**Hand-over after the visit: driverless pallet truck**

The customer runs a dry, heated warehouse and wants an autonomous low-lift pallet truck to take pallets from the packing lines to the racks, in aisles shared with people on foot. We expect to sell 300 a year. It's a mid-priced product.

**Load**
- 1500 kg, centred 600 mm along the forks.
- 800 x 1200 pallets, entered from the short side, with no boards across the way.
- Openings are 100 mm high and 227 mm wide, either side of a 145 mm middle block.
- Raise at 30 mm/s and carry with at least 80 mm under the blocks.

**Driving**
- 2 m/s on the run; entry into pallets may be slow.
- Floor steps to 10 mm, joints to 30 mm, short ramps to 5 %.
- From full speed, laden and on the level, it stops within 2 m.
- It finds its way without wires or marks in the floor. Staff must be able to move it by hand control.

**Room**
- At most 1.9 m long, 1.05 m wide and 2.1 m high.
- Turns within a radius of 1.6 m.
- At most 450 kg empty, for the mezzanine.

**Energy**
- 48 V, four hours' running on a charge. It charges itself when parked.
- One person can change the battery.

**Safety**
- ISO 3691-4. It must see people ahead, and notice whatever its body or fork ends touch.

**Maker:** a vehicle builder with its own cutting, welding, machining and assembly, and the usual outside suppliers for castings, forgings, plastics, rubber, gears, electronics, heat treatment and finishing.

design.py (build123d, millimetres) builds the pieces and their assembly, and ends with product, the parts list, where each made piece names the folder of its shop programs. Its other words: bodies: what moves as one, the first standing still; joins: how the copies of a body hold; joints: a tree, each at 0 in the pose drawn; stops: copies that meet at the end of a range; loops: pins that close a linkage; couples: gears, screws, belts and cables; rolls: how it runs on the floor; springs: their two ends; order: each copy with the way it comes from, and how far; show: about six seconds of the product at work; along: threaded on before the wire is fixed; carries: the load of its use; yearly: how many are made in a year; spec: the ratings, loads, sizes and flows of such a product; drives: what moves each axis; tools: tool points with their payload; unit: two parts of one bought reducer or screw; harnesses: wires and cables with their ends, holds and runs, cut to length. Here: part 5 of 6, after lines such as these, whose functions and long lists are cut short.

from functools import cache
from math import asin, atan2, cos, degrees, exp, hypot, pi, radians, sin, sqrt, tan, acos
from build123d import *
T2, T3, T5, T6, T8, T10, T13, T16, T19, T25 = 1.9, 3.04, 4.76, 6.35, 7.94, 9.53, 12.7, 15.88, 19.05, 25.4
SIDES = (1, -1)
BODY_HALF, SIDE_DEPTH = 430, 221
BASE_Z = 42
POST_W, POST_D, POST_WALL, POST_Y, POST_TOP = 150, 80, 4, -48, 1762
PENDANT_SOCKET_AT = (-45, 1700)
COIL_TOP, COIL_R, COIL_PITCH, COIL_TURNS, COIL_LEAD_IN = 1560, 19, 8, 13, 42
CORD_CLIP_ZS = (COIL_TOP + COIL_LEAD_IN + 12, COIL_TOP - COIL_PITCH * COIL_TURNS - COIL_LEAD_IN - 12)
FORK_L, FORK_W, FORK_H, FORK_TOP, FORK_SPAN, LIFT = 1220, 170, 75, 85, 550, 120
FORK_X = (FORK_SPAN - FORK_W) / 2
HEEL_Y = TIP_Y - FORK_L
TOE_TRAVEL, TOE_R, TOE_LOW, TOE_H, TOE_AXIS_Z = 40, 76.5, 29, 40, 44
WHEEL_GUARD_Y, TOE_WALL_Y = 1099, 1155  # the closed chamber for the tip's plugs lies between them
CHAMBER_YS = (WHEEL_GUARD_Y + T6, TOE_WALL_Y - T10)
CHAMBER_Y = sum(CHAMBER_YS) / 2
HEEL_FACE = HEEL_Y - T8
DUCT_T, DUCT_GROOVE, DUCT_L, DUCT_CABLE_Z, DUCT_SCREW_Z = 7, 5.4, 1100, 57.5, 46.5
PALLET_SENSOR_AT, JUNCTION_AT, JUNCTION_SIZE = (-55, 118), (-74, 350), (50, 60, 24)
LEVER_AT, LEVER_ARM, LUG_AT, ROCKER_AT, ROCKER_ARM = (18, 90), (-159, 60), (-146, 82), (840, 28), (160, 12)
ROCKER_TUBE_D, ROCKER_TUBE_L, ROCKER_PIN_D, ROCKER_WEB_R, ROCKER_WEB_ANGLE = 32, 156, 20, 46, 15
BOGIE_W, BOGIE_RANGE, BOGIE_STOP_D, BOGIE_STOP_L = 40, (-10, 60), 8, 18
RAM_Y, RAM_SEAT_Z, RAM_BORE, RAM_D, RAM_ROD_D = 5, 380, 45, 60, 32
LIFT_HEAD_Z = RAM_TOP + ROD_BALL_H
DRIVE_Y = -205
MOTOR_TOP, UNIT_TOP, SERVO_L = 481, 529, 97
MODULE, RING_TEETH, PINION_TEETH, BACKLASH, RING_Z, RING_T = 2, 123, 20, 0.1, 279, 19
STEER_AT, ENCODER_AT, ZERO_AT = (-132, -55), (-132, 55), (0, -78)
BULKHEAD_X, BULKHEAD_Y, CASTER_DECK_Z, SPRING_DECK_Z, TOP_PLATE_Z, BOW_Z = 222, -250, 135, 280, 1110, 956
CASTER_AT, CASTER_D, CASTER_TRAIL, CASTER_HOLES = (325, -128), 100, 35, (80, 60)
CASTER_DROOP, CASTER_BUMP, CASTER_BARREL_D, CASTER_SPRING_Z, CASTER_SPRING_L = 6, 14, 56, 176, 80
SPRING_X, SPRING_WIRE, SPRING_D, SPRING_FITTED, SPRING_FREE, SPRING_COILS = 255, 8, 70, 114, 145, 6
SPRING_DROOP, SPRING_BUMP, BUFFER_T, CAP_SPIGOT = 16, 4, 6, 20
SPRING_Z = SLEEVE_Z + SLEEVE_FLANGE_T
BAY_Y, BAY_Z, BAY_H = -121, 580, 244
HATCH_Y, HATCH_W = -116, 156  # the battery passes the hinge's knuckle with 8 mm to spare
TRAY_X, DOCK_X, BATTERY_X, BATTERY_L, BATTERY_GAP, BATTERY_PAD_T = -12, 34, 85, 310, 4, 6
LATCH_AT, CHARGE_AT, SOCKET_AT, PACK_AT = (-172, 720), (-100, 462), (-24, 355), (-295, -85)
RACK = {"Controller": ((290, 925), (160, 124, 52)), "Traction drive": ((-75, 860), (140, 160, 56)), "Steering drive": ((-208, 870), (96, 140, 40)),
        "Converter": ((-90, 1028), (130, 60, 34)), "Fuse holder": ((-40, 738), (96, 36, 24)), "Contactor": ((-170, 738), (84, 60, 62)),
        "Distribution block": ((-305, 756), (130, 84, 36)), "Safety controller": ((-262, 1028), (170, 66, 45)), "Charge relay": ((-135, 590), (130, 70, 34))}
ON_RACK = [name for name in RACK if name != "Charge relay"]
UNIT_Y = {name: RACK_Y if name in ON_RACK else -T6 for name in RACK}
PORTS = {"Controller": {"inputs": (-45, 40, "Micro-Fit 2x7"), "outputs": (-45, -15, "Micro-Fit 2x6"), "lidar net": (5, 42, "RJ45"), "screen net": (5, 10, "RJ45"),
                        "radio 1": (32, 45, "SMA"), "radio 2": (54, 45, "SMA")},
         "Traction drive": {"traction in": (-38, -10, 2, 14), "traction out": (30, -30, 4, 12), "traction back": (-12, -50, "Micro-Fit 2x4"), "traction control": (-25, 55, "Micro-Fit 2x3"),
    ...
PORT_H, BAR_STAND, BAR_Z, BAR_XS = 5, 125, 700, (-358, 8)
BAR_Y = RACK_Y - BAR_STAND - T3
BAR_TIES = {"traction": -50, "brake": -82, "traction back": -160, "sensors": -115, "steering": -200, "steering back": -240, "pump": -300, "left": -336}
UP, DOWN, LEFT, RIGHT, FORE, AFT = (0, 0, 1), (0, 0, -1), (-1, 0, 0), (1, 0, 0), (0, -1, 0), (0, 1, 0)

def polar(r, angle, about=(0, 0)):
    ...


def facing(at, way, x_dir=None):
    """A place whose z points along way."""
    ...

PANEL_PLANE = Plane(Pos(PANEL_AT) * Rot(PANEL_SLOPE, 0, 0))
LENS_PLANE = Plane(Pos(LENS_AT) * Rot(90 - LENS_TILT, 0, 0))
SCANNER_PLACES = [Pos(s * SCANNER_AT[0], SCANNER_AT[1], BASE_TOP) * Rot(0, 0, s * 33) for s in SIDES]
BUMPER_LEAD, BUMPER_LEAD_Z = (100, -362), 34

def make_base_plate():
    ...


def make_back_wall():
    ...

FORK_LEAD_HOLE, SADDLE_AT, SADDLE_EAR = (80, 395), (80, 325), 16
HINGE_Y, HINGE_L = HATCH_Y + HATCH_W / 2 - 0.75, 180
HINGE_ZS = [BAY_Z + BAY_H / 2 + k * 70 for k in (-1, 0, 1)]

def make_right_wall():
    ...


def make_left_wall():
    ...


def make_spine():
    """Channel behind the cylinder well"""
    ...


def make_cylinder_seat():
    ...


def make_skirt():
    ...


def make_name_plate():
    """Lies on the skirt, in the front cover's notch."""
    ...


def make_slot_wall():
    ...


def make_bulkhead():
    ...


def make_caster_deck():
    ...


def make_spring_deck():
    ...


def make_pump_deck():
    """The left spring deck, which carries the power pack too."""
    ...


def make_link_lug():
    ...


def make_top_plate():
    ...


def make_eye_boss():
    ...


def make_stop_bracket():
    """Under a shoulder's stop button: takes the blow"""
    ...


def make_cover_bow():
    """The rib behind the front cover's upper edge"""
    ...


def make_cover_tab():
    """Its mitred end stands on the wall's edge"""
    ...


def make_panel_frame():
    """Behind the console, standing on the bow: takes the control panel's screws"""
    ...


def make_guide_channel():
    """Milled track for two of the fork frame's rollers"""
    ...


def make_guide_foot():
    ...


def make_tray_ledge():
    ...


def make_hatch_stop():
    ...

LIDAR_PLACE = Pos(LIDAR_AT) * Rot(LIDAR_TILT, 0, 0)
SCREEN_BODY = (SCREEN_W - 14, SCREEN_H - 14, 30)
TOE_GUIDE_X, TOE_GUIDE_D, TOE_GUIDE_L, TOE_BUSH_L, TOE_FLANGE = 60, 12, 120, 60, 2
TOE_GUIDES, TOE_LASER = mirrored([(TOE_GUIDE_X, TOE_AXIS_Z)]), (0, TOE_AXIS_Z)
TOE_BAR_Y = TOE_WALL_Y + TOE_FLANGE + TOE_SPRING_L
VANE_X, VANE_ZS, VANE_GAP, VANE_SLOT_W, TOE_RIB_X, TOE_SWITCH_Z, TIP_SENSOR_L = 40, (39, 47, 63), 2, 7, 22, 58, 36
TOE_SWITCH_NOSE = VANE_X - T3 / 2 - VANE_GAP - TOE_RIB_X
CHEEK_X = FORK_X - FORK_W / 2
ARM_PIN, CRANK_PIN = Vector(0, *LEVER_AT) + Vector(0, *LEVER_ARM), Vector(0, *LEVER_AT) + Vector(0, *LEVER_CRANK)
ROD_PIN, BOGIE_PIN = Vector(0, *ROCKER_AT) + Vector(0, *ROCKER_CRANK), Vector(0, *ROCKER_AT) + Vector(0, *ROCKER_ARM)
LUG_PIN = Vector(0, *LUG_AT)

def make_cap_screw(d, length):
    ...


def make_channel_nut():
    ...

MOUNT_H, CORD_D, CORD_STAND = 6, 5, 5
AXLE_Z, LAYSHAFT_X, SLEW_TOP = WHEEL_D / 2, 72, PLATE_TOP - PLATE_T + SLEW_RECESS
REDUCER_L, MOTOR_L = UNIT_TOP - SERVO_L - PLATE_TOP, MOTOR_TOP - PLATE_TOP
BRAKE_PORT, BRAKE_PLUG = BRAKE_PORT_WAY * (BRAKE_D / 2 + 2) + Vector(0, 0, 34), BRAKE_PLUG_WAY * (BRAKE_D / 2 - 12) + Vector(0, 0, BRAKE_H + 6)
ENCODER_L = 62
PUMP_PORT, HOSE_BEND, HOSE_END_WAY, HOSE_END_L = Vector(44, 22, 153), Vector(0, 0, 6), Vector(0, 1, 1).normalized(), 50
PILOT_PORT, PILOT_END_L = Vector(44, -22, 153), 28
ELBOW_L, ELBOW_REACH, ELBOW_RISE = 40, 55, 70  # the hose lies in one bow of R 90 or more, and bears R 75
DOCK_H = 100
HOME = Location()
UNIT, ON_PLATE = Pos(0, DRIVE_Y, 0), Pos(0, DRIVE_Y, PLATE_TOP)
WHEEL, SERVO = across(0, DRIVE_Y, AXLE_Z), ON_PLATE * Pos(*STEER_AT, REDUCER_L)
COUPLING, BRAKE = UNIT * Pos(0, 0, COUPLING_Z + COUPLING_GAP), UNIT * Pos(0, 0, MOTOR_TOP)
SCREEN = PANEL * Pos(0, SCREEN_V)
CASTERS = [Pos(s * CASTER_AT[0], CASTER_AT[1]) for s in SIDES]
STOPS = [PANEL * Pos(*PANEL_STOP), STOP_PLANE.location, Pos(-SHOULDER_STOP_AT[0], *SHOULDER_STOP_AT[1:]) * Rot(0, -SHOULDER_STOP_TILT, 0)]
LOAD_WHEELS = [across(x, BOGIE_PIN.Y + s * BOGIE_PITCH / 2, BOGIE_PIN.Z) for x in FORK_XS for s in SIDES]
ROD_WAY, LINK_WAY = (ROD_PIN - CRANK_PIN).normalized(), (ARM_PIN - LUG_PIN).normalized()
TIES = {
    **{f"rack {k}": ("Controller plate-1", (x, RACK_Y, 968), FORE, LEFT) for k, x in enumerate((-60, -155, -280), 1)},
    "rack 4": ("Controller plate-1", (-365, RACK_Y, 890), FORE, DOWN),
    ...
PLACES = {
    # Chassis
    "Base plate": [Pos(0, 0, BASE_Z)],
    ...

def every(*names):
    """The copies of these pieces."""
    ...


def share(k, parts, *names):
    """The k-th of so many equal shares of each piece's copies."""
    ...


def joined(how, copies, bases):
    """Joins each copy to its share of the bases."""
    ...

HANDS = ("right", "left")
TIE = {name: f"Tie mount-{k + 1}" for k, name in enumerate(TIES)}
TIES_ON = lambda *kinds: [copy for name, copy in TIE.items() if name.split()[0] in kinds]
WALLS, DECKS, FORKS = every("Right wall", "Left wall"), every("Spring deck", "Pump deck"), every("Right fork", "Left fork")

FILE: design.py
WELDS = [  # MAG fillet welds; the toe plates are butt-welded and ground flush; the head's seams are TIG and dressed
    ("Back wall", "Base plate"), (WALLS, "Base plate"), (WALLS, "Back wall"), ("Spine", "Back wall"), ("Cylinder seat", "Spine"), ("Skirt", "Base plate"), (WALLS, "Skirt"),
    ("Slot wall", "Base plate"), ("Bulkhead", "Base plate"), ("Caster deck", "Bulkhead"), ("Caster deck", WALLS), ("Caster deck", "Back wall"), (DECKS, "Bulkhead"),
    (DECKS, WALLS), (DECKS, "Back wall"), ("Link lug", "Base plate"), ("Top plate", "Back wall"), (WALLS, "Top plate"), ("Eye boss", "Top plate"),
    (WALLS, "Cover bow"), ("Cover tab", WALLS), ("Panel frame", "Cover bow"), ("Tray ledge", "Right wall"), ("Hatch stop", "Right wall"), ("Guide foot", "Guide channel"),
    ("Post foot", "Post"), ("Head floor", "Post"), ("Head cheek", "Head hood"), (FORKS, "Heel plate"), ("Outer cheek", "Heel plate"), ("Inner cheek", "Heel plate"),
    ("Lift head", "Heel plate"), ("Inner cheek", "Lift head"), ("Heel rib", "Heel plate"), ("Inner cheek", "Heel rib"),
    ("Toe plate", FORKS), ("Toe wall", FORKS), ("Wheel guard", FORKS), ("Toe wall", "Toe plate"), ("Wheel guard", "Toe plate"), ("Toe rib", "Toe wall"), ("Toe rib", "Wheel guard"),
    ("Toe bar", "Toe bumper"), ("Toe lid", "Toe bumper"), ("Toe vane", "Toe bar"), ("Lever plate", "Lever hub"),
    ("Rocker arm", "Rocker tube"), ("Rocker ear", "Rocker tube"), ("Rocker web", "Rocker tube"), ("Rocker arm", "Rocker web"), ("Stop bracket", "Top plate"),
    ("Channel nut", "Back wall")]  # projection-welded
PANEL_NUTS, HEAD_NUTS, FOOT_NUTS = every("Clinch nut")[:4], every("Clinch nut")[4:-2], every("Clinch nut")[-2:]
PRESSED = [("Guide bush", every("Guide sleeve") * 2), ("Lever bush", ["Outer cheek-1", "Inner cheek-1", "Inner cheek-2", "Outer cheek-2"]),
           ("Lever pin", "Lever hub"), ("Lever pin", "Lever shaft"), ("Link bush", "Lift link"), ("Eye bush", "Rod eye"), ("Rocker bush", "Rocker tube"), ("Bogie bush", "Bogie plate"),
           ("Bogie stop", "Rocker arm"), ("Bearing outer ring", "Load hub"), ("Bearing inner ring", "Load axle"), ("Toe bush", "Toe wall"),
           ("Lead bushing", FORKS), ("Bar nut", "Controller plate"), (PANEL_NUTS, "Panel frame"), (HEAD_NUTS, "Head floor"), (FOOT_NUTS, "Shoulder foot")]
BONDED = [("Name plate", "Skirt"), ("Buffer ring", "Spring cap"), ("Right lens", "Right shoulder"), ("Left lens", "Left shoulder"), (every("Right vent", "Left vent"), "Front cover"),
          ("Shoulder foot", every("Right shoulder", "Left shoulder")), ("Battery pad", "Hatch"), ("Cord clip", "Post"), ("Toe bush", "Wheel guard"),
          *[([copy], [TIES[name][0]]) for name, copy in TIE.items()]]
JOINS = [join for how, pairs in (("weld", WELDS), ("press", PRESSED), ("glue", BONDED),
                                 ("snap", [("Pin clip", every("Joint pin", "Bogie pin")), ("Bumper strip", "Bumper rail")]),
                                 ("rests", [("Hand control", "Pendant holder")]))
         for copies, bases in pairs for join in joined(how, copies, bases)]


def hinge(name, on, at, axis, moves=None, **more):
    return {"name": name, "type": "hinge", "on": on, "moves": moves or name, "at": list(at), "axis": axis, **more}


def slide(name, on, at, axis, span, moves=None, **more):
    return {"name": name, "type": "slide", "on": on, "moves": moves or name, "at": list(at), "axis": axis, "range": span, **more}


JOINTS = [
    slide("suspension", "chassis", (SPRING_X, DRIVE_Y, SPRING_Z), UP, [-SPRING_DROOP, SPRING_BUMP], "carrier"),
    hinge("steer", "carrier", (0, DRIVE_Y, RING_Z + 30), UP, "steered head", range=[-180, 180]),
    hinge("drive", "steered head", (0, DRIVE_Y, AXLE_Z), RIGHT, "drive wheel"),
    hinge("layshaft", "steered head", (LAYSHAFT_X, DRIVE_Y, 210), UP),
    hinge("traction rotor", "steered head", (0, DRIVE_Y, RING_Z), UP),
    hinge("steering pinion", "carrier", (ON_PLATE * Pos(*STEER_AT)).position, UP),
    hinge("steering rotor", "carrier", SERVO.position, UP),
    hinge("encoder pinion", "carrier", (ON_PLATE * Pos(*ENCODER_AT)).position, UP),
    slide("lift", "chassis", (0, RAM_Y, LIFT_HEAD_Z), UP, [0, LIFT], "forks"),
    hinge("lever", "forks", (0, *LEVER_AT), RIGHT),
    hinge("hatch", "chassis", (BODY_HALF + 3.2, HINGE_Y, HINGE_ZS[1]), UP, range=[0, 170], after={"latch": 90}, holds_by=["Latch tongue-1", "Right wall-1"]),
    hinge("latch", "hatch", (BODY_HALF, *LATCH_AT), RIGHT, range=[0, 90], holds_by=["Latch spindle-1", "Latch housing-1"]),
    slide("battery", "chassis", (BATTERY_X, BAY_Y, BAY_Z), RIGHT, [0, BODY_HALF - BATTERY_X + 25], after={"latch": 90, "hatch": 170}, comes_out=True),  # the hatch keeps it in its dock
]
LOOPS, SPRINGS, END_STOPS = [], [], [
    {"joint": "lift", "at": 0, "between": ["Piston-1", "Cylinder base-1"]}, {"joint": "lift", "at": LIFT, "between": ["Piston-1", "Cylinder gland-1"]},
    {"joint": "suspension", "at": -SPRING_DROOP, "between": ["Guide sleeve-1", "Guide rod-1"]}, {"joint": "suspension", "at": SPRING_BUMP, "between": ["Guide sleeve-1", "Buffer ring-1"]},
    {"joint": "hatch", "at": 0, "between": ["Hatch-1", "Hatch stop-1"]}, {"joint": "battery", "at": 0, "between": ["Battery-1", "Battery dock-1"]}]
for k, (hand, s) in enumerate(zip(HANDS, SIDES)):
    side, caster = Vector(s * FORK_X, 0, 0), CASTERS[k].position
    JOINTS += [
        hinge(f"{hand} link", "lever", ARM_PIN + side, RIGHT),
        hinge(f"{hand} rod", "lever", CRANK_PIN + side, RIGHT),
        hinge(f"{hand} rocker", "forks", (s * FORK_X, *ROCKER_AT), LEFT),
        hinge(f"{hand} bogie", f"{hand} rocker", BOGIE_PIN + side, RIGHT, range=list(BOGIE_RANGE), after={"lift": LIFT}),
        *[hinge(f"load wheel {i + 1}", f"{hand} bogie", LOAD_WHEELS[i].position, RIGHT) for i in (2 * k, 2 * k + 1)],
        slide(f"{hand} tip", "forks", (s * FORK_X, TOE_WALL_Y, TOE_AXIS_Z), FORE, [0, TOE_TRAVEL]),
        slide(f"{hand} caster plunger", "chassis", caster + Vector(0, 0, CASTER_DECK_Z + 10), UP, [-CASTER_DROOP, CASTER_BUMP]),
        hinge(f"{hand} caster", f"{hand} caster plunger", caster + Vector(0, 0, CASTER_DECK_Z), UP),
        hinge(f"{hand} caster wheel", f"{hand} caster", caster + Vector(0, CASTER_TRAIL, CASTER_D / 2), RIGHT)]
    LOOPS += [{"between": [f"{hand} link", "chassis"], "at": list(LUG_PIN + side), "axis": RIGHT}, {"between": [f"{hand} rod", f"{hand} rocker"], "at": list(ROD_PIN + side), "axis": RIGHT}]
    END_STOPS += [{"joint": f"{hand} tip", "at": 0, "between": [f"Toe guide-{2 * k + 1}", f"Toe bush-{2 * k + 1}"]}, {"joint": f"{hand} tip", "at": TOE_TRAVEL, "between": share(k, 2, "Toe bumper", "Toe wall")},
                  *[{"joint": f"{hand} bogie", "at": at, "between": [f"Bogie plate-{2 * k + 1}", f"Bogie stop-{2 * k + 1}"]} for at in BOGIE_RANGE],
                  *[{"joint": f"{hand} caster plunger", "at": at, "between": share(k, 2, "Caster plunger", "Caster plate")} for at in (-CASTER_DROOP, CASTER_BUMP)]]
    SPRINGS += [{"copy": f"Suspension spring-{k + 1}", "from": ["carrier", [s * SPRING_X, DRIVE_Y, SPRING_Z]], "to": ["chassis", [s * SPRING_X, DRIVE_Y, SPRING_Z + SPRING_FITTED]]},
                {"copy": f"Caster spring-{k + 1}", "from": [f"{hand} caster plunger", [caster.X, caster.Y, CASTER_SPRING_Z]], "to": ["chassis", [caster.X, caster.Y, CASTER_SPRING_Z + CASTER_SPRING_L]]},
                *[{"copy": f"Toe spring-{2 * k + i + 1}", "from": ["forks", [s * FORK_X + x, TOE_WALL_Y + TOE_FLANGE, z]], "to": [f"{hand} tip", [s * FORK_X + x, TOE_BAR_Y, z]]}
                  for i, (x, z) in enumerate(TOE_GUIDES)]]


# ---------------------------------------------------------------- Order of assembly

def put(names, way=None, travel=60, **more):
    return {"put": every(names) if isinstance(names, str) else every(*names), **({"from": [round(v, 6) for v in way], "travel": travel} if way else {}), **more}


def along_z(names, travel=45, sign=1):
    """Each copy comes along its own axis; those that point the same way share a step."""
    ways = {}
    for copy in every(names) if isinstance(names, str) else every(*names):
        piece, _, number = copy.rpartition("-")
        ways.setdefault(tuple(round(v * sign, 6) for v in Plane(PLACES[piece][int(number) - 1]).z_dir), []).append(copy)
    return [put(copies, way, travel) for way, copies in ways.items()]


def group(name, *steps):
    return {"group": name, "steps": [step for some in steps for step in (some if isinstance(some, list) else [some])]}


def load_wheel(k):
    bearing = lambda i: [f"Bearing {ring} ring-{2 * k + i}" for ring in ("inner", "outer")]
    return group(f"load wheel {k + 1}", put(share(k, 4, "Load hub", "Load tyre")), put(bearing(1), RIGHT, 30),
                 put(share(k, 4, "Load axle"), LEFT, 90), put(bearing(2), LEFT, 30), along_z(share(k, 4, "Wheel shim"), 20))


def running_gear(k):
    """Rocker, bogie and push rod of one fork."""
    hand, own, s = HANDS[k], lambda *names: share(k, 2, *names), SIDES[k]
    ear, arm, plate, bushes = own("Rocker ear"), own("Rocker arm"), own("Bogie plate"), own("Rocker bush", "Bogie bush")
    return group(f"{hand} running gear", put(own("Rocker tube")), put(ear[0], RIGHT, 90), put(ear[1], LEFT, 90), put(own("Rocker web"), (0, *polar(1, ROCKER_WEB_ANGLE))),
                 put(arm[0], RIGHT), put(arm[1], LEFT), put(bushes[0], RIGHT), put(bushes[1], LEFT), along_z(own("Bogie stop")),
                 group(f"{hand} bogie", put(plate[0]), put(bushes[2], RIGHT), load_wheel(2 * k), put(f"@load wheel {2 * k + 1}", LEFT), load_wheel(2 * k + 1),
                       put(f"@load wheel {2 * k + 2}", LEFT), put(plate[1], LEFT), put(bushes[3], LEFT), along_z(own("Axle screw"))),
                 put(f"@{hand} bogie", DOWN, 90), put(own("Bogie pin"), LEFT, 150), put(f"Pin clip-{k + 9}", DOWN, 40),
                 group(f"{hand} rod", put(own("Push rod")), *[[group(f"eye {i}", put(f"Rod eye-{i}"), put(f"Eye bush-{i}", RIGHT), along_z([f"Rod nut-{i}"])),
                                                              put(f"@eye {i}", ROD_WAY * (-1) ** i)] for i in (2 * k + 1, 2 * k + 2)]),
                 put(f"@{hand} rod", UP), put(f"Joint pin-{4 * k + 4}", (-s, 0, 0), 120), put(f"Pin clip-{4 * k + 4}", UP, 40))


def lever(k):
    plate, s = share(k, 2, "Lever plate"), SIDES[k]
    return group(f"{HANDS[k]} lever", put(f"Lever hub-{k + 1}"), put(plate[0], RIGHT, 80), put(plate[1], LEFT, 80),
                 group(f"{HANDS[k]} link", put(f"Lift link-{k + 1}"), put(share(k, 2, "Link bush"), RIGHT)), put(f"@{HANDS[k]} link", FORE),
                 put(f"Joint pin-{4 * k + 2}", (-s, 0, 0)), put(f"Pin clip-{4 * k + 2}", UP, 40))


PANEL_OUT, LIDAR_OUT = PANEL_PLANE.z_dir, Plane(LIDAR_PLACE).z_dir
ORDER = group(
    "truck",
    # The welded chassis: tenons set lugs, back wall, decks and top plate, and the decks' edges set bulkheads and side walls
    put("Base plate"), put("Link lug", UP), put("Bulkhead", UP), put("Slot wall", UP),
    group("back wall", put("Spine"), put("Cylinder seat", AFT, 80), put("Back wall", AFT, 80), along_z("Channel nut", 15)), put("@back wall", AFT, 100),
    put("Right wall", RIGHT), put("Left wall", LEFT), put("Caster deck", FORE, 400), put(DECKS, FORE, 400), put("Skirt", FORE, 200), put("Tray ledge", LEFT), put("Hatch stop", LEFT),
    put("Top plate", path=[[0, -10, 0], [0, 0, 200]]), put(["Eye boss", "Stop bracket"], UP), put("Cover tab", FORE, 30), put("Cover bow", FORE, 100), put("Panel frame", UP),
    along_z(PANEL_NUTS, 15),
    # Casters, scanners and bumper
    *[put(share(k, 2, "Caster plate", "Caster spring", "Caster plunger", "Caster fork", "Caster wheel"), DOWN, 240) for k in (0, 1)], along_z("Caster screw", 25),
    put(["Deck grommet", "Base grommet"], UP, 30), put(["Wall grommet", "Tie saddle"], AFT, 30), along_z("Saddle screw"), along_z(TIES_ON("left", "back", "top", "deck", "skirt"), 20),
    *[put(share(k, 2, "Floor scanner", "Scanner optics"), -Plane(place).y_dir, 130) for k, place in enumerate(SCANNER_PLACES)], along_z("Scanner screw"),
    put("Bumper rail", DOWN), along_z("Rail screw"), put("Bumper strip", FORE, 420), put("Name plate", FORE), along_z("Lift switch", 30),
    # Cylinder
    group("cylinder", put("Cylinder tube"), group("ram", put("Piston"), put("Piston seal", DOWN, 20), put("Piston O-ring", UP, 20), put("Piston rod", UP)),
          put("@ram", DOWN, 250),  # from below, so that the seal never passes the breather
          group("cylinder base", put("Cylinder base"), put("Cylinder O-ring-1", UP, 20)), put("@cylinder base", DOWN),
          group("gland", put("Cylinder gland"), put("Cylinder O-ring-2", DOWN, 20), put("Rod wiper", UP, 20)), put("@gland", UP, 70)),
    put("Base ball seat", UP, 20), put("@cylinder", path=[[0, 0, 40], [0, 90, 0]]), along_z("Seat washer", 30), along_z("Seat screw", 25),
    # Fork frame with its linkage
    group("fork frame", put("Heel plate"), put(["Inner cheek", "Outer cheek"], FORE), put(["Lift head", "Heel rib"], FORE, 100), put(FORKS, AFT),
          *[[group(f"{hand} toe", put(f"Toe plate-{k}"), put(f"Toe wall-{k}", DOWN), put(f"Toe rib-{k}", DOWN), put(f"Wheel guard-{k}", FORE)), put(f"@{hand} toe", AFT, 130)]
            for k, hand in enumerate(HANDS, 1)],
          along_z("Lever bush", 25, -1), along_z("Guide roller"), along_z("Roller nut", 30), put(["Pallet sensor", "Fork junction"], FORE, 30),
          *[[put(f"Lead bushing-{k}", path=[[s * 10, 0, 0], [0, 0, -70]]), put(f"Tip switch-{k}", path=[[-s * 20, 0, 0], [0, 0, -70]])] for k, s in enumerate(SIDES, 1)],
          along_z("Junction screw"), put(TIES_ON("heel"), FORE, 20), put(TIES_ON("toe"), DOWN),
          put(["Toe bush", "Tip laser"], AFT, 110), put("Toe guide", path=[[0, -140, 0], [0, 0, -60]]), put("Toe spring", AFT, 90),
          *[[group(f"{hand} tip", put(f"Toe bumper-{k}"), put(f"Toe bar-{k}", UP), put(f"Toe vane-{k}", FORE), put(f"Toe lid-{k}", UP)), put(f"@{hand} tip", AFT, 130)]
            for k, hand in enumerate(HANDS, 1)],
          lever(0), put("@right lever", FORE, 100), lever(1), put("@left lever", FORE, 100), put("Lever shaft", RIGHT, 580), put("Lever pin", DOWN),
          running_gear(0), put("@right running gear", DOWN, 120), running_gear(1), put("@left running gear", DOWN, 120), along_z("Rocker pin", 175, -1),
          *[put(f"Joint pin-{4 * k + 3}", path=[[-s * 52, 0, 0], [0, 0, -80]]) for k, s in enumerate(SIDES)], put(["Pin clip-3", "Pin clip-7"], DOWN, 40),
          put("Wiring panel-1", LEFT), put("Wiring panel-2", RIGHT), along_z("Wiring screw"), put("Toe floor", DOWN), along_z("Toe screw")),
    put("Rod ball seat", UP, 20), put("@fork frame", AFT, 260), put("Ram screw", path=[[0, 0, 70], [0, 80, 0]]),
    put("Joint pin-1", LEFT), put("Joint pin-5", RIGHT), put(["Pin clip-1", "Pin clip-5"], UP, 25),
    *[[group(f"{hand} guide", put(f"Guide channel-{k + 1}"), put(f"Guide foot-{k + 1}", (s, 0, 0))), put(f"@{hand} guide", (s, 0, 0), 170)] for k, (hand, s) in enumerate(zip(HANDS, SIDES))],
    along_z("Guide screw"),
    # Controller assembly and hydraulic pack
    along_z("Plate standoff"),
    group("controller assembly", put("Controller plate"), along_z("Bar nut", 15), put(ON_RACK, FORE), along_z("Unit screw", 70), along_z("Board standoff"), put("Interface board", FORE),
          along_z("Board screw"), put(TIES_ON("rack"), FORE)),
    put("@controller assembly", path=[[0, -10, 0], [0, 0, -180], [0, -400, 0]]), along_z("Plate screw", 70),
    put("Power pack", path=[[0, 0, 20], [0, -400, 0]]), put("Pack screw", path=[[0, 0, 340], [0, -400, 0]]),
    # Drive unit
    group("drive unit", put("Drive plate"), put(["Reducer case", "Reducer output", "Reducer input"], UP, 80), along_z("Reducer screw"), put(["Steering encoder", "Encoder shaft"], UP, 80),
          along_z("Encoder screw"), put(["Steering pinion", "Encoder pinion"], DOWN), along_z(["Pinion screw", "Encoder set screw"], 15),
          group("steered head", put(["Slewing outer ring", "Slewing inner ring"]), put("Ring gear", DOWN), along_z("Ring screw"),
                put(["Gearbox case", "Gearbox input", "Gearbox layshaft", "Gearbox output"], DOWN, 80), along_z("Gearbox screw"),
                put(["Wheel hub", "Drive tyre"], LEFT, 170), along_z("Hub screw")),
          put("@steered head", DOWN, 80), along_z("Slewing screw"), put("Zero switch", UP),
          group("carrier", put("Drive carrier"), put("Guide sleeve", UP), along_z("Sleeve screw"), along_z("Guide bush", 45, -1)), put("@carrier", UP, 150), along_z("Carrier screw"),
          group("traction motor", put(["Traction motor", "Traction rotor"]), put("Coupling hub", DOWN), along_z("Coupling screw", 25), put(["Brake body", "Brake disc"], UP),
                along_z("Brake screw"), along_z(["Pilot end-2"])),
          put("Coupling spider", UP, 80), put("@traction motor", UP, 130), along_z("Motor screw"), put(["Steering motor", "Steering rotor"], UP), along_z("Servo screw"),
          along_z(TIES_ON("motor"))),
    put("Guide rod", UP), put(share(0, 2, "Guide nut"), path=[[0, 0, -31], [0, -70, 0], [0, 0, 76], [0, -200, 0]]),
    put("@drive unit", path=[[0, 0, 300], [0, -420, 0]]),
    put("Suspension spring", UP, 170), *[[group(f"{hand} cap", put(f"Spring cap-{k}"), put(f"Buffer ring-{k}", DOWN)), put(f"@{hand} cap", UP, 80)] for k, hand in enumerate(HANDS, 1)],
    put(share(1, 2, "Guide nut"), UP),
    put("Port elbow", path=[[0, -38, 0], [0, 0, 160], [0, -350, 0]]), put(["Hose end", "Pilot end-1"], path=[[14, 0, 0], [0, 0, 160], [0, -350, 0]]),
    # Battery bay and charging
    put("Charge relay", FORE), along_z("Relay screw", 70),
    group("battery bay", put("Battery tray"), put("Battery dock", UP), along_z("Dock screw"), along_z(TIES_ON("tray"))), put("@battery bay", path=[[-45, 0, 0], [0, -360, 0]]),
    along_z("Tray back screw"), along_z("Tray floor screw"), along_z("Bar standoff"), put("Cable bar", FORE), along_z("Bar screw"),
    put(["Charge block", "Charge bar"], LEFT), along_z("Charge screw"), put("Charge socket", RIGHT), along_z("Socket screw"),
    # Post
    group("post", put("Post"), put("Post foot", DOWN), put("Head floor", UP), along_z(HEAD_NUTS, 15),
          put("Speaker", path=[[0, 14, 0], [0, 0, -320]]), along_z("Speaker screw"), put("Buzzer", FORE), put("Aerial stay", RIGHT), along_z("Stay screw"),
          put("Aerial", RIGHT), put(["Pendant socket", "Cord clip"], AFT), put("Pendant holder", LEFT), along_z("Holder screw"), put("Chin", FORE, 240), along_z("Chin screw"), put(TIES_ON("head"), UP),
          put(TIES_ON("post"), path=[[0, -25, 0], [0, 0, -100]])),
    put("@post", UP, 170), along_z("Post screw"), put("Console standoff", path=[[0, 0, 150], [0, 150, 0]]),
    group("head", put("Head hood"), put("Head cheek-1", RIGHT), put("Head cheek-2", LEFT), put(["Lidar base", "Lidar dome"], LIDAR_OUT), along_z("Lidar screw", 20),
          along_z("Head lamp"), along_z("Lamp nut", 30)),
    put("@head", UP), along_z("Head screw"),
    # Lamps, covers and controls
    *[[group(f"{hand} lamp", put(f"Lamp bracket-{k + 1}"), along_z(share(k, 2, "Lamp standoff")), along_z([f"Lamp board-{k + 1}"]), along_z(share(k, 2, "Lamp screw"))),
       put(f"@{hand} lamp", UP, 200)] for k, hand in enumerate(HANDS)], along_z("Bracket screw"),
    *[[group(f"{hand} shoulder", put(f"{hand.title()} shoulder"), put(f"{hand.title()} lens", LENS_PLANE.z_dir), put(share(k + 1, 3, "Stop switch", "Stop mushroom"), Plane(STOPS[k + 1]).z_dir),
             along_z([f"Stop nut-{k + 1}"]), group(f"{hand} foot", put(f"Shoulder foot-{k + 1}"), put(FOOT_NUTS[k], UP, 12)), put(f"@{hand} foot", AFT, 30)),
       put(f"@{hand} shoulder", UP, 300)] for k, hand in enumerate(HANDS)], put("Eye washer", UP), put("Lifting eye", UP), along_z("Shoulder screw"),
    put("Console", path=[[0, 0, 40], [0, -430, 0]]), along_z(every("Cover washer")[-2:]), along_z("Console screw"),
    group("control panel", put("Control panel"), put(["Touchscreen", "Screen glass"], PANEL_OUT), put("Screen clamp", -PANEL_OUT), along_z("Screen screw"),
          put(["Push button", "Start button", "Selector"], PANEL_OUT), put(share(0, 3, "Stop switch", "Stop mushroom"), PANEL_OUT), along_z("Panel nut", 50)),
    put("@control panel", PANEL_OUT, 90), along_z("Panel screw"),
    put("Battery", RIGHT, 400),
    group("hatch", put("Hatch"), put("Battery pad", LEFT), put(["Wall leaf", "Hatch leaf"], RIGHT), along_z(share(1, 2, "Hinge screw")), put(["Latch housing", "Latch spindle"], RIGHT), put("Latch nut", LEFT),
          put("Latch tongue", LEFT), put("Tongue screw", LEFT)),
    put("@hatch", turn={"at": [BODY_HALF + 3.2, HATCH_Y - HATCH_W / 2, BAY_Z], "axis": UP, "angle": -25}, path=[[0, 22, 0], [80, 0, 0]]), along_z(share(0, 2, "Hinge screw")),
    put("Hand control", UP, 115),
    group("front cover", put("Front cover"), put(["Right vent", "Left vent"], AFT, 160)), put("@front cover", FORE, 220), along_z(every("Cover washer")[:-2]), along_z("Cover screw"))["steps"]


# ---------------------------------------------------------------- Wiring
#
# 48 V, 50 A: battery > dock > fuse > main contactor > distribution block > traction drive (40 A), pump (30 A), steering drive (15 A).
# 48 V, 5 A: dock's auxiliary fuse > converter, which the first selector switches on.
# Charging, 16 A: contact bars > charge relay, or socket > blocking diode; then the relay's 20 A fuse > dock. The socket charges a truck that is switched off too.
#   The safety controller closes the relay (BARS_ON) only at the charger and with the torque off, and opens it before the truck leaves, so the bars are dead on the way.
#   The socket's pilot contact and the relay's mirror contact lie in series (UNDOCKED): with a plug in, or the relay closed or welded, the torque stays off.
# 24 V, 5 A: converter > fuses on the interface board > safety controller, drive logic and brake (3 A); controller, screen, lidar, scanners, sensors and lamps (3 A); forks (1 A);
#   hand control (0.5 A, in a holder).
# The safety controller reads two channels each of the stop buttons, the bumper, both scanners, both tip switches and the enabling switch; the board only carries the lines.
#   Forks first, it holds the traction drive to a safe speed of 0.15 m/s, whatever the tip lasers see. Steps are crossed cover first, at 0.5 m/s or more.
#   Warning field or tip laser: the controller slows down, to 0.1 m/s next to an obstacle.
#   Protective field: the drive brakes on a watched ramp of 2.25 m/s2. At its end, or as soon as a laden truck falls behind it, STO_A and STO_B drop and the brake sets.
#     Laden and from 2 m/s that takes 1.7 m with all delays, or 2.3 m down a 5 % ramp, where the route allows only 1.5 m/s; the field reaches 2.5 m. Bumper or tip: torque off and brake at once. The contactor stays in.
#   Stop button: torque off and brake at once, and the contactor opens, checked by its mirror contact. SAFE feeds the pump relay and the lowering valve.
#   After a stop button or a touch, only the start button releases the truck. With the second selector on manual and the enabling switch held, it creeps free at 0.1 m/s.
# Traction motor, its encoder and the brake: traction drive, by "Traction motor", "Traction feedback" and "Brake". Steering motor and its encoder: steering drive, likewise.
# Drives, battery and steering encoder (CAN), zero switch, contactor, charge relay, pump relay, valve, left scanner: board J4 and J5, by "Drive signals".
# Right scanner, bumper, lift switches, the socket's pilot contact: J6, by "Chassis".
# Tip lasers and tip switches, on cables with moulded plugs, and pallet sensor: by "Forks" to the junction box on the heel, and by its plug and "Chassis" to J13.
# Lidar, beacons, buzzer, speaker, aerials, and the hand control's socket: J7 and the controller, by "Post". Hand control: by "Pendant cord".
#   Lidar and beacons each have a plug and a service loop, so that the head lifts 130 mm, clear of its ears, to be unplugged.
# Buttons, panel stop and screen: J8, by "Console". Shoulder stops and lamps: J9 and J10. Safety controller: J11 and J12.

def rounded_off(values, digits=2):
    return [round(v, digits) + 0.0 for v in values]


def end(copy, by, at, out, place=None, **more):
    """A plug or terminal; with place, at and out are in that place's frame."""
    frame = Plane(place or HOME)
    out = frame.from_local_coords(out) - frame.origin
    return {"on": copy, "by": by, "at": rounded_off(frame.from_local_coords(at)), "out": rounded_off(out, 5), "row": rounded_off(Plane(facing((0, 0, 0), out)).x_dir, 5), **more}


def tail(copy, by, z, sign=-1, **more):
    """An end on a copy's own axis."""
    piece, _, number = copy.rpartition("-")
    return end(copy, by, (0, 0, z), (0, 0, sign), PLACES[piece][int(number) - 1], **more)


def port(name, x, z, kind, pitch=None):
    at, size = RACK[name]
    return end(f"{name}-1", "ferrule" if pitch else kind, (at[0] + x, UNIT_Y[name] - size[2] - PORT_H, at[1] + z), FORE, **({"pitch": pitch} if pitch else {}))


def tie(name, d):
    """A bundle of that diameter on its mount."""
    _, at, way, along = TIES[name]
    return {"tie": TIE[name], "at": rounded_off(Vector(at) + Vector(way) * (MOUNT_H + d / 2 + 0.3)), "along": along}


def on_bar(name, d):
    return {"tie": "Cable bar-1", "at": rounded_off((BAR_TIES[name], BAR_Y - d / 2 - 0.3, BAR_Z)), "along": DOWN}


PACK, JUNCTION, DOCK_TOP = PLACES["Power pack"][0], PLACES["Fork junction"][0], BAY_Z + DOCK_H
KEYS, WIRED = every("Push button", "Start button", "Selector"), "Socket screw-1"
ENDS = {
    **{key: port(name, *spot) for name, ports in PORTS.items() for key, spot in ports.items()},
    **{f"J{k}": {"board": "Interface board-1", "ref": f"J{k}", "fitted_in_place": k in (6, 7, 13)} for k in range(1, 14)},
    **{f"{hand} lamp": {"board": f"Lamp board-{k}", "ref": "J1"} for k, hand in enumerate(HANDS, 1)},
    **{key: end("Battery dock-1", by, (DOCK_X + 20, y, DOCK_TOP), UP) for key, by, y in (("dock plus", "ferrule", -130), ("dock auxiliary", "Mini-Fit 2x1", -165))},
    **{key: end("Battery dock-1", by, (DOCK_X, y, BAY_Z + z), LEFT) for key, by, y, z in (
        ("dock minus", "ferrule", -135, 85), ("dock charge", "ferrule", -85, 70), ("dock data", "Micro-Fit 2x1", -172, 60))},
    "contacts": tail("Charge block-1", "lead", -14),
    "socket": end("Charge socket-1", "lead", (0, 4, -22), DOWN, PLACES["Charge socket"][0]),
    "pilot": end("Charge socket-1", "Micro-Fit 2x1", (0, -7, -22), DOWN, PLACES["Charge socket"][0], after=WIRED),
    "traction": end("Traction motor-1", "lead", (-82, -6, MOTOR_L - 20), UP, ON_PLATE),
    "traction encoder": end("Traction motor-1", "M12 8", (-84, 23, MOTOR_L - 20), UP, ON_PLATE),
    "brake": end("Brake body-1", "M8 3", BRAKE_PLUG, UP, BRAKE),
    "gauge port": end("Power pack-1", "fitting", (0, 0, PILOT_END_L), UP, PLACES["Pilot end"][0], drawn="Pilot end-1"),
    "brake port": end("Brake body-1", "fitting", (0, 0, PILOT_END_L), UP, PLACES["Pilot end"][1], drawn="Pilot end-2"),
    "steering": end("Steering motor-1", "lead", (-40, -9, SERVO_L - 12), UP, SERVO),
    "steering encoder": end("Steering motor-1", "lead", (-40, 9, SERVO_L - 12), UP, SERVO),
    "angle": tail("Steering encoder-1", "M12 5", ENCODER_L, 1),
    "zero": tail("Zero switch-1", "lead", 20, 1),
    "pump": end("Power pack-1", "ferrule", (8, -58, 315), UP, PACK, pitch=12),
    "pump relay": end("Power pack-1", "Micro-Fit 2x1", (-14, -74, 285), FORE, PACK),
    "valve": end("Power pack-1", "Superseal 2", (-20, -92, 153), FORE, PACK),
    "pump port": end("Power pack-1", "fitting", HOSE_BEND + HOSE_END_WAY * HOSE_END_L, HOSE_END_WAY, PLACES["Hose end"][0], drawn="Hose end-1"),
    "ram port": end("Cylinder base-1", "fitting", (-ELBOW_REACH, 0, ELBOW_L), LEFT, PLACES["Port elbow"][0], drawn="Port elbow-1"),
    "bumper": end("Bumper strip-1", "M8 4", (BUMPER_LEAD[0], -413.3, BUMPER_LEAD_Z), AFT),
    **{f"{hand} scanner": end(f"Floor scanner-{k + 1}", "M8 8", (0, 36, 24), UP, SCANNER_PLACES[k]) for k, hand in enumerate(HANDS)},
    **{name: tail(f"Lift switch-{k}", "lead", 28.5, 1) for k, name in enumerate(("low", "high"), 1)},
    **{f"{hand} laser": tail(f"Tip laser-{k}", "M5 3", -T10) for k, hand in enumerate(HANDS, 1)},
    **{f"{hand} switch": tail(f"Tip switch-{k}", "M5 4", TIP_SENSOR_L - TOE_SWITCH_NOSE, 1) for k, hand in enumerate(HANDS, 1)},
    "pallet": tail("Pallet sensor-1", "lead", 20.5, 1),
    "forks": end("Fork junction-1", "M12 12", (14, -JUNCTION_SIZE[1] / 2, 13), FORE, JUNCTION),
    "junction": end("Fork junction-1", "lead", (-14, -JUNCTION_SIZE[1] / 2, 10), FORE, JUNCTION),
    "lidar": tail("Lidar base-1", "M12 12", -8),
    **{f"{hand} beacon": tail(f"Head lamp-{k}", "M8 3", -22) for k, hand in enumerate(HANDS, 1)},
    "buzzer": tail("Buzzer-1", "lead", -22),
    "speaker": tail("Speaker-1", "lead", 30, 1),
    "pendant": tail("Pendant socket-1", "lead", -12),
    "cord plug": tail("Pendant socket-1", "M12 8", 10, 1, exit=DOWN),
    "hand control": end("Hand control-1", "lead", (24, 12, -100), AFT, PLACES["Hand control"][0]),
    **{f"aerial {k}": tail(f"Aerial-{k}", "lead", -9) for k in (1, 2)},
    **{key: tail(key, "screw", -34, pitch=8) for key in KEYS},
    **{f"{where} stop": tail(f"Stop switch-{k}", "screw", -42, pitch=4) for k, where in enumerate(("panel", *HANDS), 1)},
    "screen": end("Touchscreen-1", "Micro-Fit 2x1", (-30, -34, -SCREEN_BODY[2]), DOWN, SCREEN),
    "screen data": end("Touchscreen-1", "RJ45", (66, -34, -SCREEN_BODY[2]), DOWN, SCREEN),
}

# What hangs on each plug of the interface board, pin by pin
FEED, DRIVE_FEED, TIP_FEED, CAN, STO, FIELD = ["+24V", "GND"], ["24V_DRIVE", "GND"], ["24V_TIPS", "GND"], ["CAN_H", "CAN_L"], ["STO_A", "STO_B"], ["FIELD_A", "FIELD_B"]
TIPS, SCANS, ENABLE = ["TIP_R1", "TIP_R2", "TIP_L1", "TIP_L2"], ["SCAN_R1", "SCAN_R2", "SCAN_L1", "SCAN_L2"], ["ENABLE_A", "ENABLE_B"]
SWITCHED = ["PUMP", "LOWER", "BEACON", "BUZZ", "LAMP_R", "LAMP_L"]
KEY_LINES = {key: f"KEY{k}" for k, key in enumerate(every("Push button", "Selector-3"), 1)}
SAFE_KEYS = {"Start button-1": "RESET", "Selector-2": "MANUAL"}
PLUGS = {
    "J1": {"converter out": ["24V_IN", "GND", "ON_A", "ON_B"]},
    "J2": {"inputs": [*KEY_LINES.values(), "SAFE", "ZERO", "LOW", "HIGH", "RANGE_R", "RANGE_L", "PALLET", "WARN_R", "WARN_L"]},
    "J3": {"outputs": [*FEED, *[f"{line}_ON" for line in SWITCHED], "AUDIO_A", "AUDIO_B", *CAN]},
    "J4": {"traction control": [*DRIVE_FEED, *STO, *CAN], "steering control": [*DRIVE_FEED, *STO, *CAN], "dock data": CAN, "angle": [*FEED, *CAN], "zero": [*FEED, "ZERO"]},
    "J5": {"coil": ["MAIN_P", "MAIN_N", "TEST_A", "MIRROR"], "pump relay": ["SAFE", "PUMP"], "valve": ["SAFE", "LOWER"], "left scanner": [*FEED, *SCANS[2:], *FIELD, "WARN_L"],
           "charge coil": ["BARS_ON", "GND", "UNPLUGGED", "UNDOCKED"]},
    "J6": {"right scanner": [*FEED, *SCANS[:2], *FIELD, "WARN_R"], "bumper": ["TEST_A", "EDGE_A", "TEST_B", "EDGE_B"], "low": [*FEED, "LOW"], "high": [*FEED, "HIGH"],
           "pilot": ["TEST_B", "UNPLUGGED"]},
    "J7": {"lidar": FEED, "right beacon": ["+24V", "BEACON"], "left beacon": ["+24V", "BEACON"], "buzzer": ["+24V", "BUZZ"], "speaker": ["AUDIO_A", "AUDIO_B"], "pendant": ["24V_HAND", "GND", *ENABLE, *CAN]},
    "J8": {"screen": FEED, "panel stop": ["TEST_A", "STOP_A1", "TEST_B", "STOP_B1"], "Selector-1": ["ON_A", "ON_B"], **{key: ["+24V", line] for key, line in (KEY_LINES | SAFE_KEYS).items()}},
    "J9": {"right lamp": ["+24V", "LAMP_R>LAMP"], "right stop": ["STOP_A1", "STOP_A2", "STOP_B1", "STOP_B2"]},
    "J10": {"left lamp": ["+24V", "LAMP_L>LAMP"], "left stop": ["STOP_A2", "STOP_A3", "STOP_B2", "STOP_B3"]},
    "J11": {"safety inputs": ["TEST_A", "TEST_B", "STOP_A3", "STOP_B3", "EDGE_A", "EDGE_B", *SCANS, *TIPS, *ENABLE, *SAFE_KEYS.values(), "MIRROR", "UNDOCKED"]},
    "J12": {"safety outputs": [*DRIVE_FEED, *STO, "MAIN_P", "MAIN_N", "SAFE", *FIELD, *CAN, "BARS_ON"]},
    "J13": {"forks": [*TIP_FEED, *TIPS, "RANGE_R", "RANGE_L", "PALLET"]},
}
PINS = {ref: [net.split(">")[0] for nets in users.values() for net in nets] for ref, users in PLUGS.items()}
FORK_SENSORS = {"right laser": [*TIP_FEED, "RANGE_R"], "right switch": [*TIP_FEED, *TIPS[:2]], "left laser": [*TIP_FEED, "RANGE_L"], "left switch": [*TIP_FEED, *TIPS[2:]], "pallet": [*TIP_FEED, "PALLET"]}
PIN_ORDER = {"angle": (2, 3, 4, 5), "brake": (1, 3),  # CiA 303-1 and IEC 60947-5-2
             **{f"{hand} {what}": pins for hand in HANDS for what, pins in (("laser", (1, 3, 4)), ("switch", (1, 3, 4, 2)), ("beacon", (1, 3)))}}
# Cables with a moulded plug: the size of their cores, and their diameter
MOULDED = {f"{hand} {what}": size for hand in HANDS for what, size in (("laser", (0.14, 2.9)), ("switch", (0.14, 3.3)), ("beacon", (0.25, 3.6)))}
AMPS = {"converter out": 4.3, "safety outputs": 1.3, "outputs": 0.9, "traction control": 0.9, "valve": 0.6, "speaker": 0.8}
CORE_COLOURS = ["white", "brown", "green", "yellow", "grey", "pink", "blue", "red", "black"]


def signals(*refs):
    """The wires, twisted pairs and cables from these plugs of the board, or from the junction box."""
    wires, cables = [], []
    for ref in refs:
        first = 0
        for user, nets in PLUGS.get(ref, FORK_SENSORS).items():
            mm2 = {"converter out": 0.75, "safety outputs": 0.5, "valve": 0.5}.get(user, 0.14 if user in FORK_SENSORS else 0.25)
            if user in MOULDED:
                cables.append({"kind": f"{len(nets)}x{MOULDED[user][0]} PUR sensor cable", "d": MOULDED[user][1], "from": ref, "to": user, "cores": []})
            for k, (net, pin) in enumerate(zip(nets, PIN_ORDER.get(user, range(1, len(nets) + 1))), 1):
                colour = {"GND": "black", "SAFE": "orange"}.get(net, "red" if "24V" in net else "yellow" if net.startswith(("STO", "TEST", "EDGE", "SCAN", "TIP")) else "blue")
                if user in MOULDED:
                    cables[-1]["cores"].append([net, str(first + k), str(pin), ("brown", "blue", "black", "white")[k - 1], 0.05])
                elif net == CAN[0]:
                    cables.append({"kind": "2x0.22 twisted pair", "d": 3, "from": ref, "to": user,
                                   "cores": [[CAN[i], str(first + k + i), str(pin + i), ("white", "green")[i], 0.05] for i in (0, 1)]})
                elif net not in CAN:
                    wires.append([net, f"{ref}.{first + k}", f"{user}.{pin}", f"{mm2} mm2 flex {colour}", AMPS.get(user, 0.3) if k < 3 else 0.05])
            first += len(nets)
    return wires, cables


def harness(name, after, runs, wires=(), cables=(), holds=None):
    stops = [stop for run in runs for stop in (run["via"] if isinstance(run, dict) else run) if isinstance(stop, str)]
    return {"name": name, "after": after, "ends": {stop: ENDS[stop] for stop in stops if stop in ENDS}, "holds": holds or {}, "runs": runs, "wires": list(wires), "cables": list(cables)}


def sleeved(*via):
    return {"via": list(via), "cover": "braid"}


def power(name, via, nets, mm2, amps, holds=None):
    wires = [[net, f"{via[0]}.{k}", f"{via[-1]}.{k}", f"{mm2} mm2 flex {'black' if net == '0V' else 'red'}", amps] for k, net in enumerate(nets, 1)]
    return harness(name, WIRED, [via], wires, holds=holds)


def jacketed(kind, d, start, finish, nets=(), amps=0.1):
    colours = ["brown", "black", "grey", "green-yellow"] if "PE" in nets else CORE_COLOURS
    pins = PIN_ORDER.get(finish, range(1, len(nets) + 1))
    cores = {"cores": [[net, str(k + 1), str(pins[k]), colours[k], amps * (net != "PE")] for k, net in enumerate(nets)]} if nets else {}
    return {"kind": kind, "d": d, "from": start, "to": finish, **cores}


def cable(name, via, kind, d, nets=(), amps=0.1, holds=None, after=None):
    return harness(name, after or WIRED, [via], cables=[jacketed(kind, d, via[0], via[-1], nets, amps)], holds=holds)

def fork_runs(hand, s, *start):
    """Through the heel, along the wiring panel's groove, and through the bushing to a tie in the tip's closed chamber."""
    groove = [[s * (CHEEK_X - DUCT_GROOVE / 2), y, DUCT_CABLE_Z] for y in (HEEL_FACE - 12, HEEL_Y + 500, CHAMBER_Y - 40)]
    turn = [rounded_off((s * (CHEEK_X + x), CHAMBER_Y + y, DUCT_CABLE_Z + z)) for x, y, z in ((-DUCT_GROOVE / 2, -10, -1), (0.5, -1, 0), (8, 3, 3))]
    return [{"via": [*start, *groove, *turn, f"{hand} toe"], "dressed": True},
            [f"{hand} toe", 35, f"{hand} switch"], [f"{hand} toe", 80, [s * (FORK_X - 16), CHAMBER_YS[0] + 3, TOE_AXIS_Z], f"{hand} laser"]]


def coil_point(angle, z):
    return rounded_off((*polar(COIL_R, angle - 90, (PENDANT_SOCKET_AT[0], CORD_Y + COIL_R)), z))


CORD_Y, COIL_SWEEP, COIL_H = POST_Y + POST_D / 2 + CORD_STAND, 360 * COIL_TURNS + 120, COIL_PITCH * COIL_TURNS
COIL = [*[coil_point(120 - 120 * cos(radians(a)), COIL_TOP + COIL_LEAD_IN * (1 - sin(radians(a)))) for a in range(0, 90, 15)],
        *[coil_point(120 + a, COIL_TOP - COIL_H * a / COIL_SWEEP) for a in range(0, COIL_SWEEP, 30)],
        *[coil_point(240 + 120 * sin(radians(a)), COIL_TOP - COIL_H - COIL_LEAD_IN * (1 - cos(radians(a)))) for a in range(0, 91, 15)]]
PHASES, ENCODER_LINES = ["U", "V", "W", "PE"], ["5V", "0V_E", "DATA+", "DATA-", "CLOCK+", "CLOCK-"]
POST_WIRES, POST_PAIRS = signals("J7")
HARNESSES = [
    power("Battery plus", ["dock plus", 145, [30, -135, 745], "fuse in"], ["48V_BATTERY"], 16, 50),
    power("Fuse link", ["fuse out", 160, [-105, -160, 732], "contactor in"], ["48V_FUSED"], 16, 50),
    power("Contactor link", ["contactor out", 140, [-228, -160, 728], "block plus"], ["48V"], 16, 50),
    power("Battery minus", ["dock minus", 375, [-230, -140, 672], "block minus"], ["0V"], 16, 50),
    power("Traction supply", ["traction feed", 250, [-262, -140, 830], [-180, -150, 856], "traction in"], ["48V", "0V"], 10, 36),
    power("Steering supply", ["steering feed", 185, [-285, -135, 860], "steering in"], ["48V", "0V"], 2.5, 10),
    power("Pump supply", ["pump feed", 130, "bar", 100, "pump"], ["48V", "0V"], 6, 22, {"bar": on_bar("pump", 9.6)}),
    power("Converter supply", ["dock auxiliary", 405, [0, -140, 860], "converter in"], ["48V_AUX", "0V"], 0.75, 2.5),
    power("Charge contacts", ["contacts", 125, "left", 220, [-385, -55, 650], "back", 185, [-200, -85, 630], "from contacts"], ["CHARGE_BARS", "0V"], 6, 16, {"left": tie("left", 9.6), "back": tie("back 6", 9.6)}),
    power("Charge socket", ["socket", 130, "back", 310, [300, -90, 552], "tray", 340, [-70, -125, 566], "from socket"], ["CHARGE_SOCKET", "0V"], 4, 16, {"back": tie("back 5", 8.4), "tray": tie("tray", 8.4)}),
    power("Charge link", ["to battery", 190, [-65, -108, 628], "dock charge"], ["CHARGE", "0V"], 6, 16),
    cable("Traction motor", ["traction out", 180, "bar", 260, "traction"], "4x10 flex motor cable", 16, PHASES, 32, {"bar": on_bar("traction", 16)}),
    cable("Traction feedback", ["traction back", 170, "bar", 245, "traction encoder"], "6x0.25 screened robot cable", 6, ENCODER_LINES, 0.1, {"bar": on_bar("traction back", 6)}),
    cable("Brake", ["brake out", 140, "bar", 200, "brake"], "2x0.34 robot cable", 4.2, ["BRAKE+", "BRAKE-"], 0.6, {"bar": on_bar("brake", 4.2)}),
    cable("Steering motor", ["steering out", 170, "bar", 235, "steering"], "4x1.5 robot cable", 8, PHASES, 10, {"bar": on_bar("steering", 8)}),
    cable("Steering feedback", ["steering back", 165, "bar", 235, "steering encoder"], "6x0.14 screened robot cable", 5.2, ENCODER_LINES, 0.1, {"bar": on_bar("steering back", 5.2)}),
    cable("Lift hose", ["pump port", 234, [-105, -63, 520], "ram port"], "hydraulic hose DN6, EN 857 1SC, 225 bar", 12),
    cable("Brake pilot", ["gauge port", 190, "brake port"], "hydraulic measuring hose DN2, 400 bar", 5),
    harness("24 V supply", WIRED, [["converter out", 125, "J1"]], *signals("J1")),
    harness("Controller inputs", WIRED, [["J2", 100, "inputs"]], *signals("J2")),
    harness("Controller outputs", WIRED, [["J3", 105, "outputs"]], *signals("J3")),
    harness("Safety inputs", WIRED, [sleeved("J11", 370, [-80, -150, 1030], "safety inputs")], *signals("J11")),
    harness("Safety outputs", WIRED, [sleeved("J12", 365, [-80, -150, 995], "safety outputs")], *signals("J12")),
    harness("Drive signals", WIRED, [
        ["J4", 120, "rack 1"], ["J5", 100, "rack 1"], sleeved("rack 1", 100, "rack 2", 130, "rack 3", 135, "rack 4", 245, "left bar", 170, "pack", 275, "deck", 235, [-338, -262, 170], "left scanner"),
        sleeved("rack 2", 250, [-153, -75, 900], [-154, -110, 800], "coil"), ["rack 2", 150, "traction control"], ["rack 2", 115, "steering control"], ["left bar", 140, "pump relay"], ["pack", 115, "valve"],
        sleeved("rack 2", 360, [-160, -150, 930], [-125, -190, 840], "middle bar"), ["middle bar", 180, "dock data"], ["middle bar", 295, "angle"], ["middle bar", 190, "charge coil"],
        ["middle bar", 345, [-60, -270, 580], "motor", 90, "zero"]], *signals("J4", "J5"),
        {"rack 1": tie("rack 1", 12.5), "rack 2": tie("rack 2", 12.5), "rack 3": tie("rack 3", 7), "rack 4": tie("rack 4", 7), "left bar": on_bar("left", 7), "middle bar": on_bar("sensors", 8),
         "pack": {"at": [-350, -220, 540], "along": DOWN}, "deck": tie("deck 2", 5.5), "motor": tie("motor", 3.2)}),
    harness("Chassis", "Plate screw-1", [
        ["J6", 85, "board"], ["J13", 86, "board"], sleeved("board", 170, [66, -60, 775], "back 1", 165, "back 2", 115, "back 3"), ["back 2", 130, "back 4"], ["back 4", 105, "low"], ["back 4", 105, "high"],
        sleeved("back 3", 185, "back 7", 245, [330, -80, 325], "deck 1"), ["back 7", 155, "pilot"], sleeved("deck 1", 270, [338, -262, 170], "right scanner"),
        sleeved("deck 1", 275, [325, -275, 250], "deck 3", 190, "skirt", 115, [*BUMPER_LEAD, BASE_Z], "bumper"),
        ["back 2", 295, [85, -50, 450], [FORK_LEAD_HOLE[0], -15, FORK_LEAD_HOLE[1]], [FORK_LEAD_HOLE[0], 10, FORK_LEAD_HOLE[1]], "loop", 310, [10, 25, 188], "forks"]],
        signals("J6")[0], [jacketed("12x0.14 robot cable", 5.8, "J13", "forks", PINS["J13"], 0.2)],
        {**{name: tie(name, d) for name, d in (("back 1", 10.5), ("back 2", 10.5), ("back 3", 6.5), ("back 4", 4.5), ("back 7", 6.5), ("deck 1", 6.5), ("deck 3", 4.2), ("skirt", 4.2))},
         "board": {"at": [56, -116, 828], "along": DOWN}, "loop": {"tie": "Tie saddle-1", "at": [SADDLE_AT[0], MOUNT_H + 3.2, SADDLE_AT[1]], "along": DOWN}}),
    harness("Forks", "Pin clip-7", [  # laid before the wiring panels close its way
        sleeved("junction", 56, "heel 1", 96, "heel 2"), ["heel 2", 85, "pallet"], ["heel 2", 165, [-80, 44, 75], "heel 3", 81, "heel 4"],
        *fork_runs("right", 1, "heel 4", 1166), *fork_runs("left", -1, "heel 2", 1228, [-100, 40, 110])], *signals("junction"),
        {**{name: tie(name, d) for name, d in (("heel 1", 9), ("heel 2", 9), ("heel 3", 6.2), ("heel 4", 6.2))},
         **{f"{hand} toe": tie(f"toe {k}", 6.2) for k, hand in enumerate(HANDS, 1)}}),
    harness("Pendant cord", "Hand control-1", [["cord plug", 90, "clip 1"], {"via": ["clip 1", 1685, *COIL, "clip 2"], "dressed": True}, ["clip 2", 140, [-80, 2, 1365], "hand control"]],
            cables=[jacketed("6x0.14 coiled PUR cord, twisted pairs", CORD_D, "cord plug", "hand control", PLUGS["J7"]["pendant"])],
            holds={f"clip {k}": {"by": f"Cord clip-{k}", "at": [PENDANT_SOCKET_AT[0], CORD_Y, z], "along": DOWN} for k, z in enumerate(CORD_CLIP_ZS, 1)}),
    harness("Post", "@post", [
        ["J7", 105, "gather"], ["lidar net", 245, "gather"], ["radio 1", 265, "gather"], ["radio 2", 290, "gather"],
        sleeved("gather", 205, [40, -55, 1112], "foot", 105, "post 1", 465, "post 2"), ["post 2", 118, [0, -66, POST_TOP + 22], "head"], ["head", 220, [58, -180, 1790], "lidar"],
        ["post 1", 70, "speaker"], ["post 1", 185, "aerial 1"], ["post 1", 180, "aerial 2"], ["post 1", 325, [10, -32, 1420], [0, -32, 1560], "buzzer"],
        *[["head", 240, [s * 14, -175, 1812], [s * 18, -130, 1840], f"{hand} beacon"] for hand, s in zip(HANDS, SIDES)], sleeved("post 1", 450, [-40, -50, 1600], "pendant")], POST_WIRES,
        [*POST_PAIRS, {"kind": "Cat6", "d": 5, "from": "lidar net", "to": "lidar"}, *[{"kind": "coax RG174", "d": 2.8, "from": f"radio {k}", "to": f"aerial {k}"} for k in (1, 2)]],
        {"gather": {"at": [125, -100, 1075], "along": LEFT}, "foot": tie("post", 11), "post 1": {"at": [20, -30, 1290], "along": UP}, "post 2": {"at": [0, -40, 1740], "along": UP}, "head": tie("head", 10)}),
    harness("Console", "@control panel", [
        sleeved("J8", 190, "fan"), *[["fan", length, key] for key, length in zip(KEYS, (135, 135, 150, 140, 140, 150, 120, 120))], ["fan", 125, "panel stop"], ["fan", 145, "screen"]], *signals("J8"), {"fan": {"at": [0, -205, 1010], "along": rounded_off(PANEL_OUT, 5)}}),
    cable("Screen data", ["screen net", 360, "screen data"], "Cat6", 5, after="@control panel"),
    harness("Right shoulder", "Bracket screw-1", [["J9", 155, "top"], ["top", 155, "right lamp"], ["top", 140, "right stop"]], *signals("J9"), {"top": tie("top 1", 4.5)}),
    harness("Left shoulder", "Bracket screw-1", [sleeved("J10", 350, "top"), ["top", 155, "left lamp"], ["top", 140, "left stop"]], *signals("J10"), {"top": tie("top 2", 4.5)}),
]


def placed(name, piece):
    return [place * piece for place in PLACES[name]]


if __name__ == "__main__":
    assembly = Compound(children=[
        *placed("Base plate", make_base_plate()),  # Base plate
        *placed("Back wall", make_back_wall()),  # Back wall
        *placed("Right wall", make_right_wall()),  # Right wall
        *placed("Left wall", make_left_wall()),  # Left wall
        *placed("Spine", make_spine()),  # Spine
        *placed("Cylinder seat", make_cylinder_seat()),  # Cylinder seat
        *placed("Skirt", make_skirt()),  # Skirt
        *placed("Name plate", make_name_plate()),  # Name plate
        *placed("Slot wall", make_slot_wall()),  # Slot wall
        *placed("Bulkhead", make_bulkhead()),  # Bulkhead
        *placed("Caster deck", make_caster_deck()),  # Caster deck
        *placed("Spring deck", make_spring_deck()),  # Spring deck
        *placed("Pump deck", make_pump_deck()),  # Pump deck
        *placed("Link lug", make_link_lug()),  # Link lug
        *placed("Top plate", make_top_plate()),  # Top plate
        *placed("Eye boss", make_eye_boss()),  # Eye boss
        *placed("Stop bracket", make_stop_bracket()),  # Stop bracket
        *placed("Cover bow", make_cover_bow()),  # Cover bow
        *placed("Cover tab", make_cover_tab()),  # Cover tab
        *placed("Panel frame", make_panel_frame()),  # Panel frame
        *placed("Tray ledge", make_tray_ledge()),  # Tray ledge
        *placed("Hatch stop", make_hatch_stop()),  # Hatch stop
        *placed("Guide channel", make_guide_channel()),  # Guide channel
        *placed("Guide foot", make_guide_foot()),  # Guide foot
        *placed("Guide screw", make_cap_screw(8, 25)),  # Guide screw
        *placed("Channel nut", make_channel_nut()),  # Channel nut
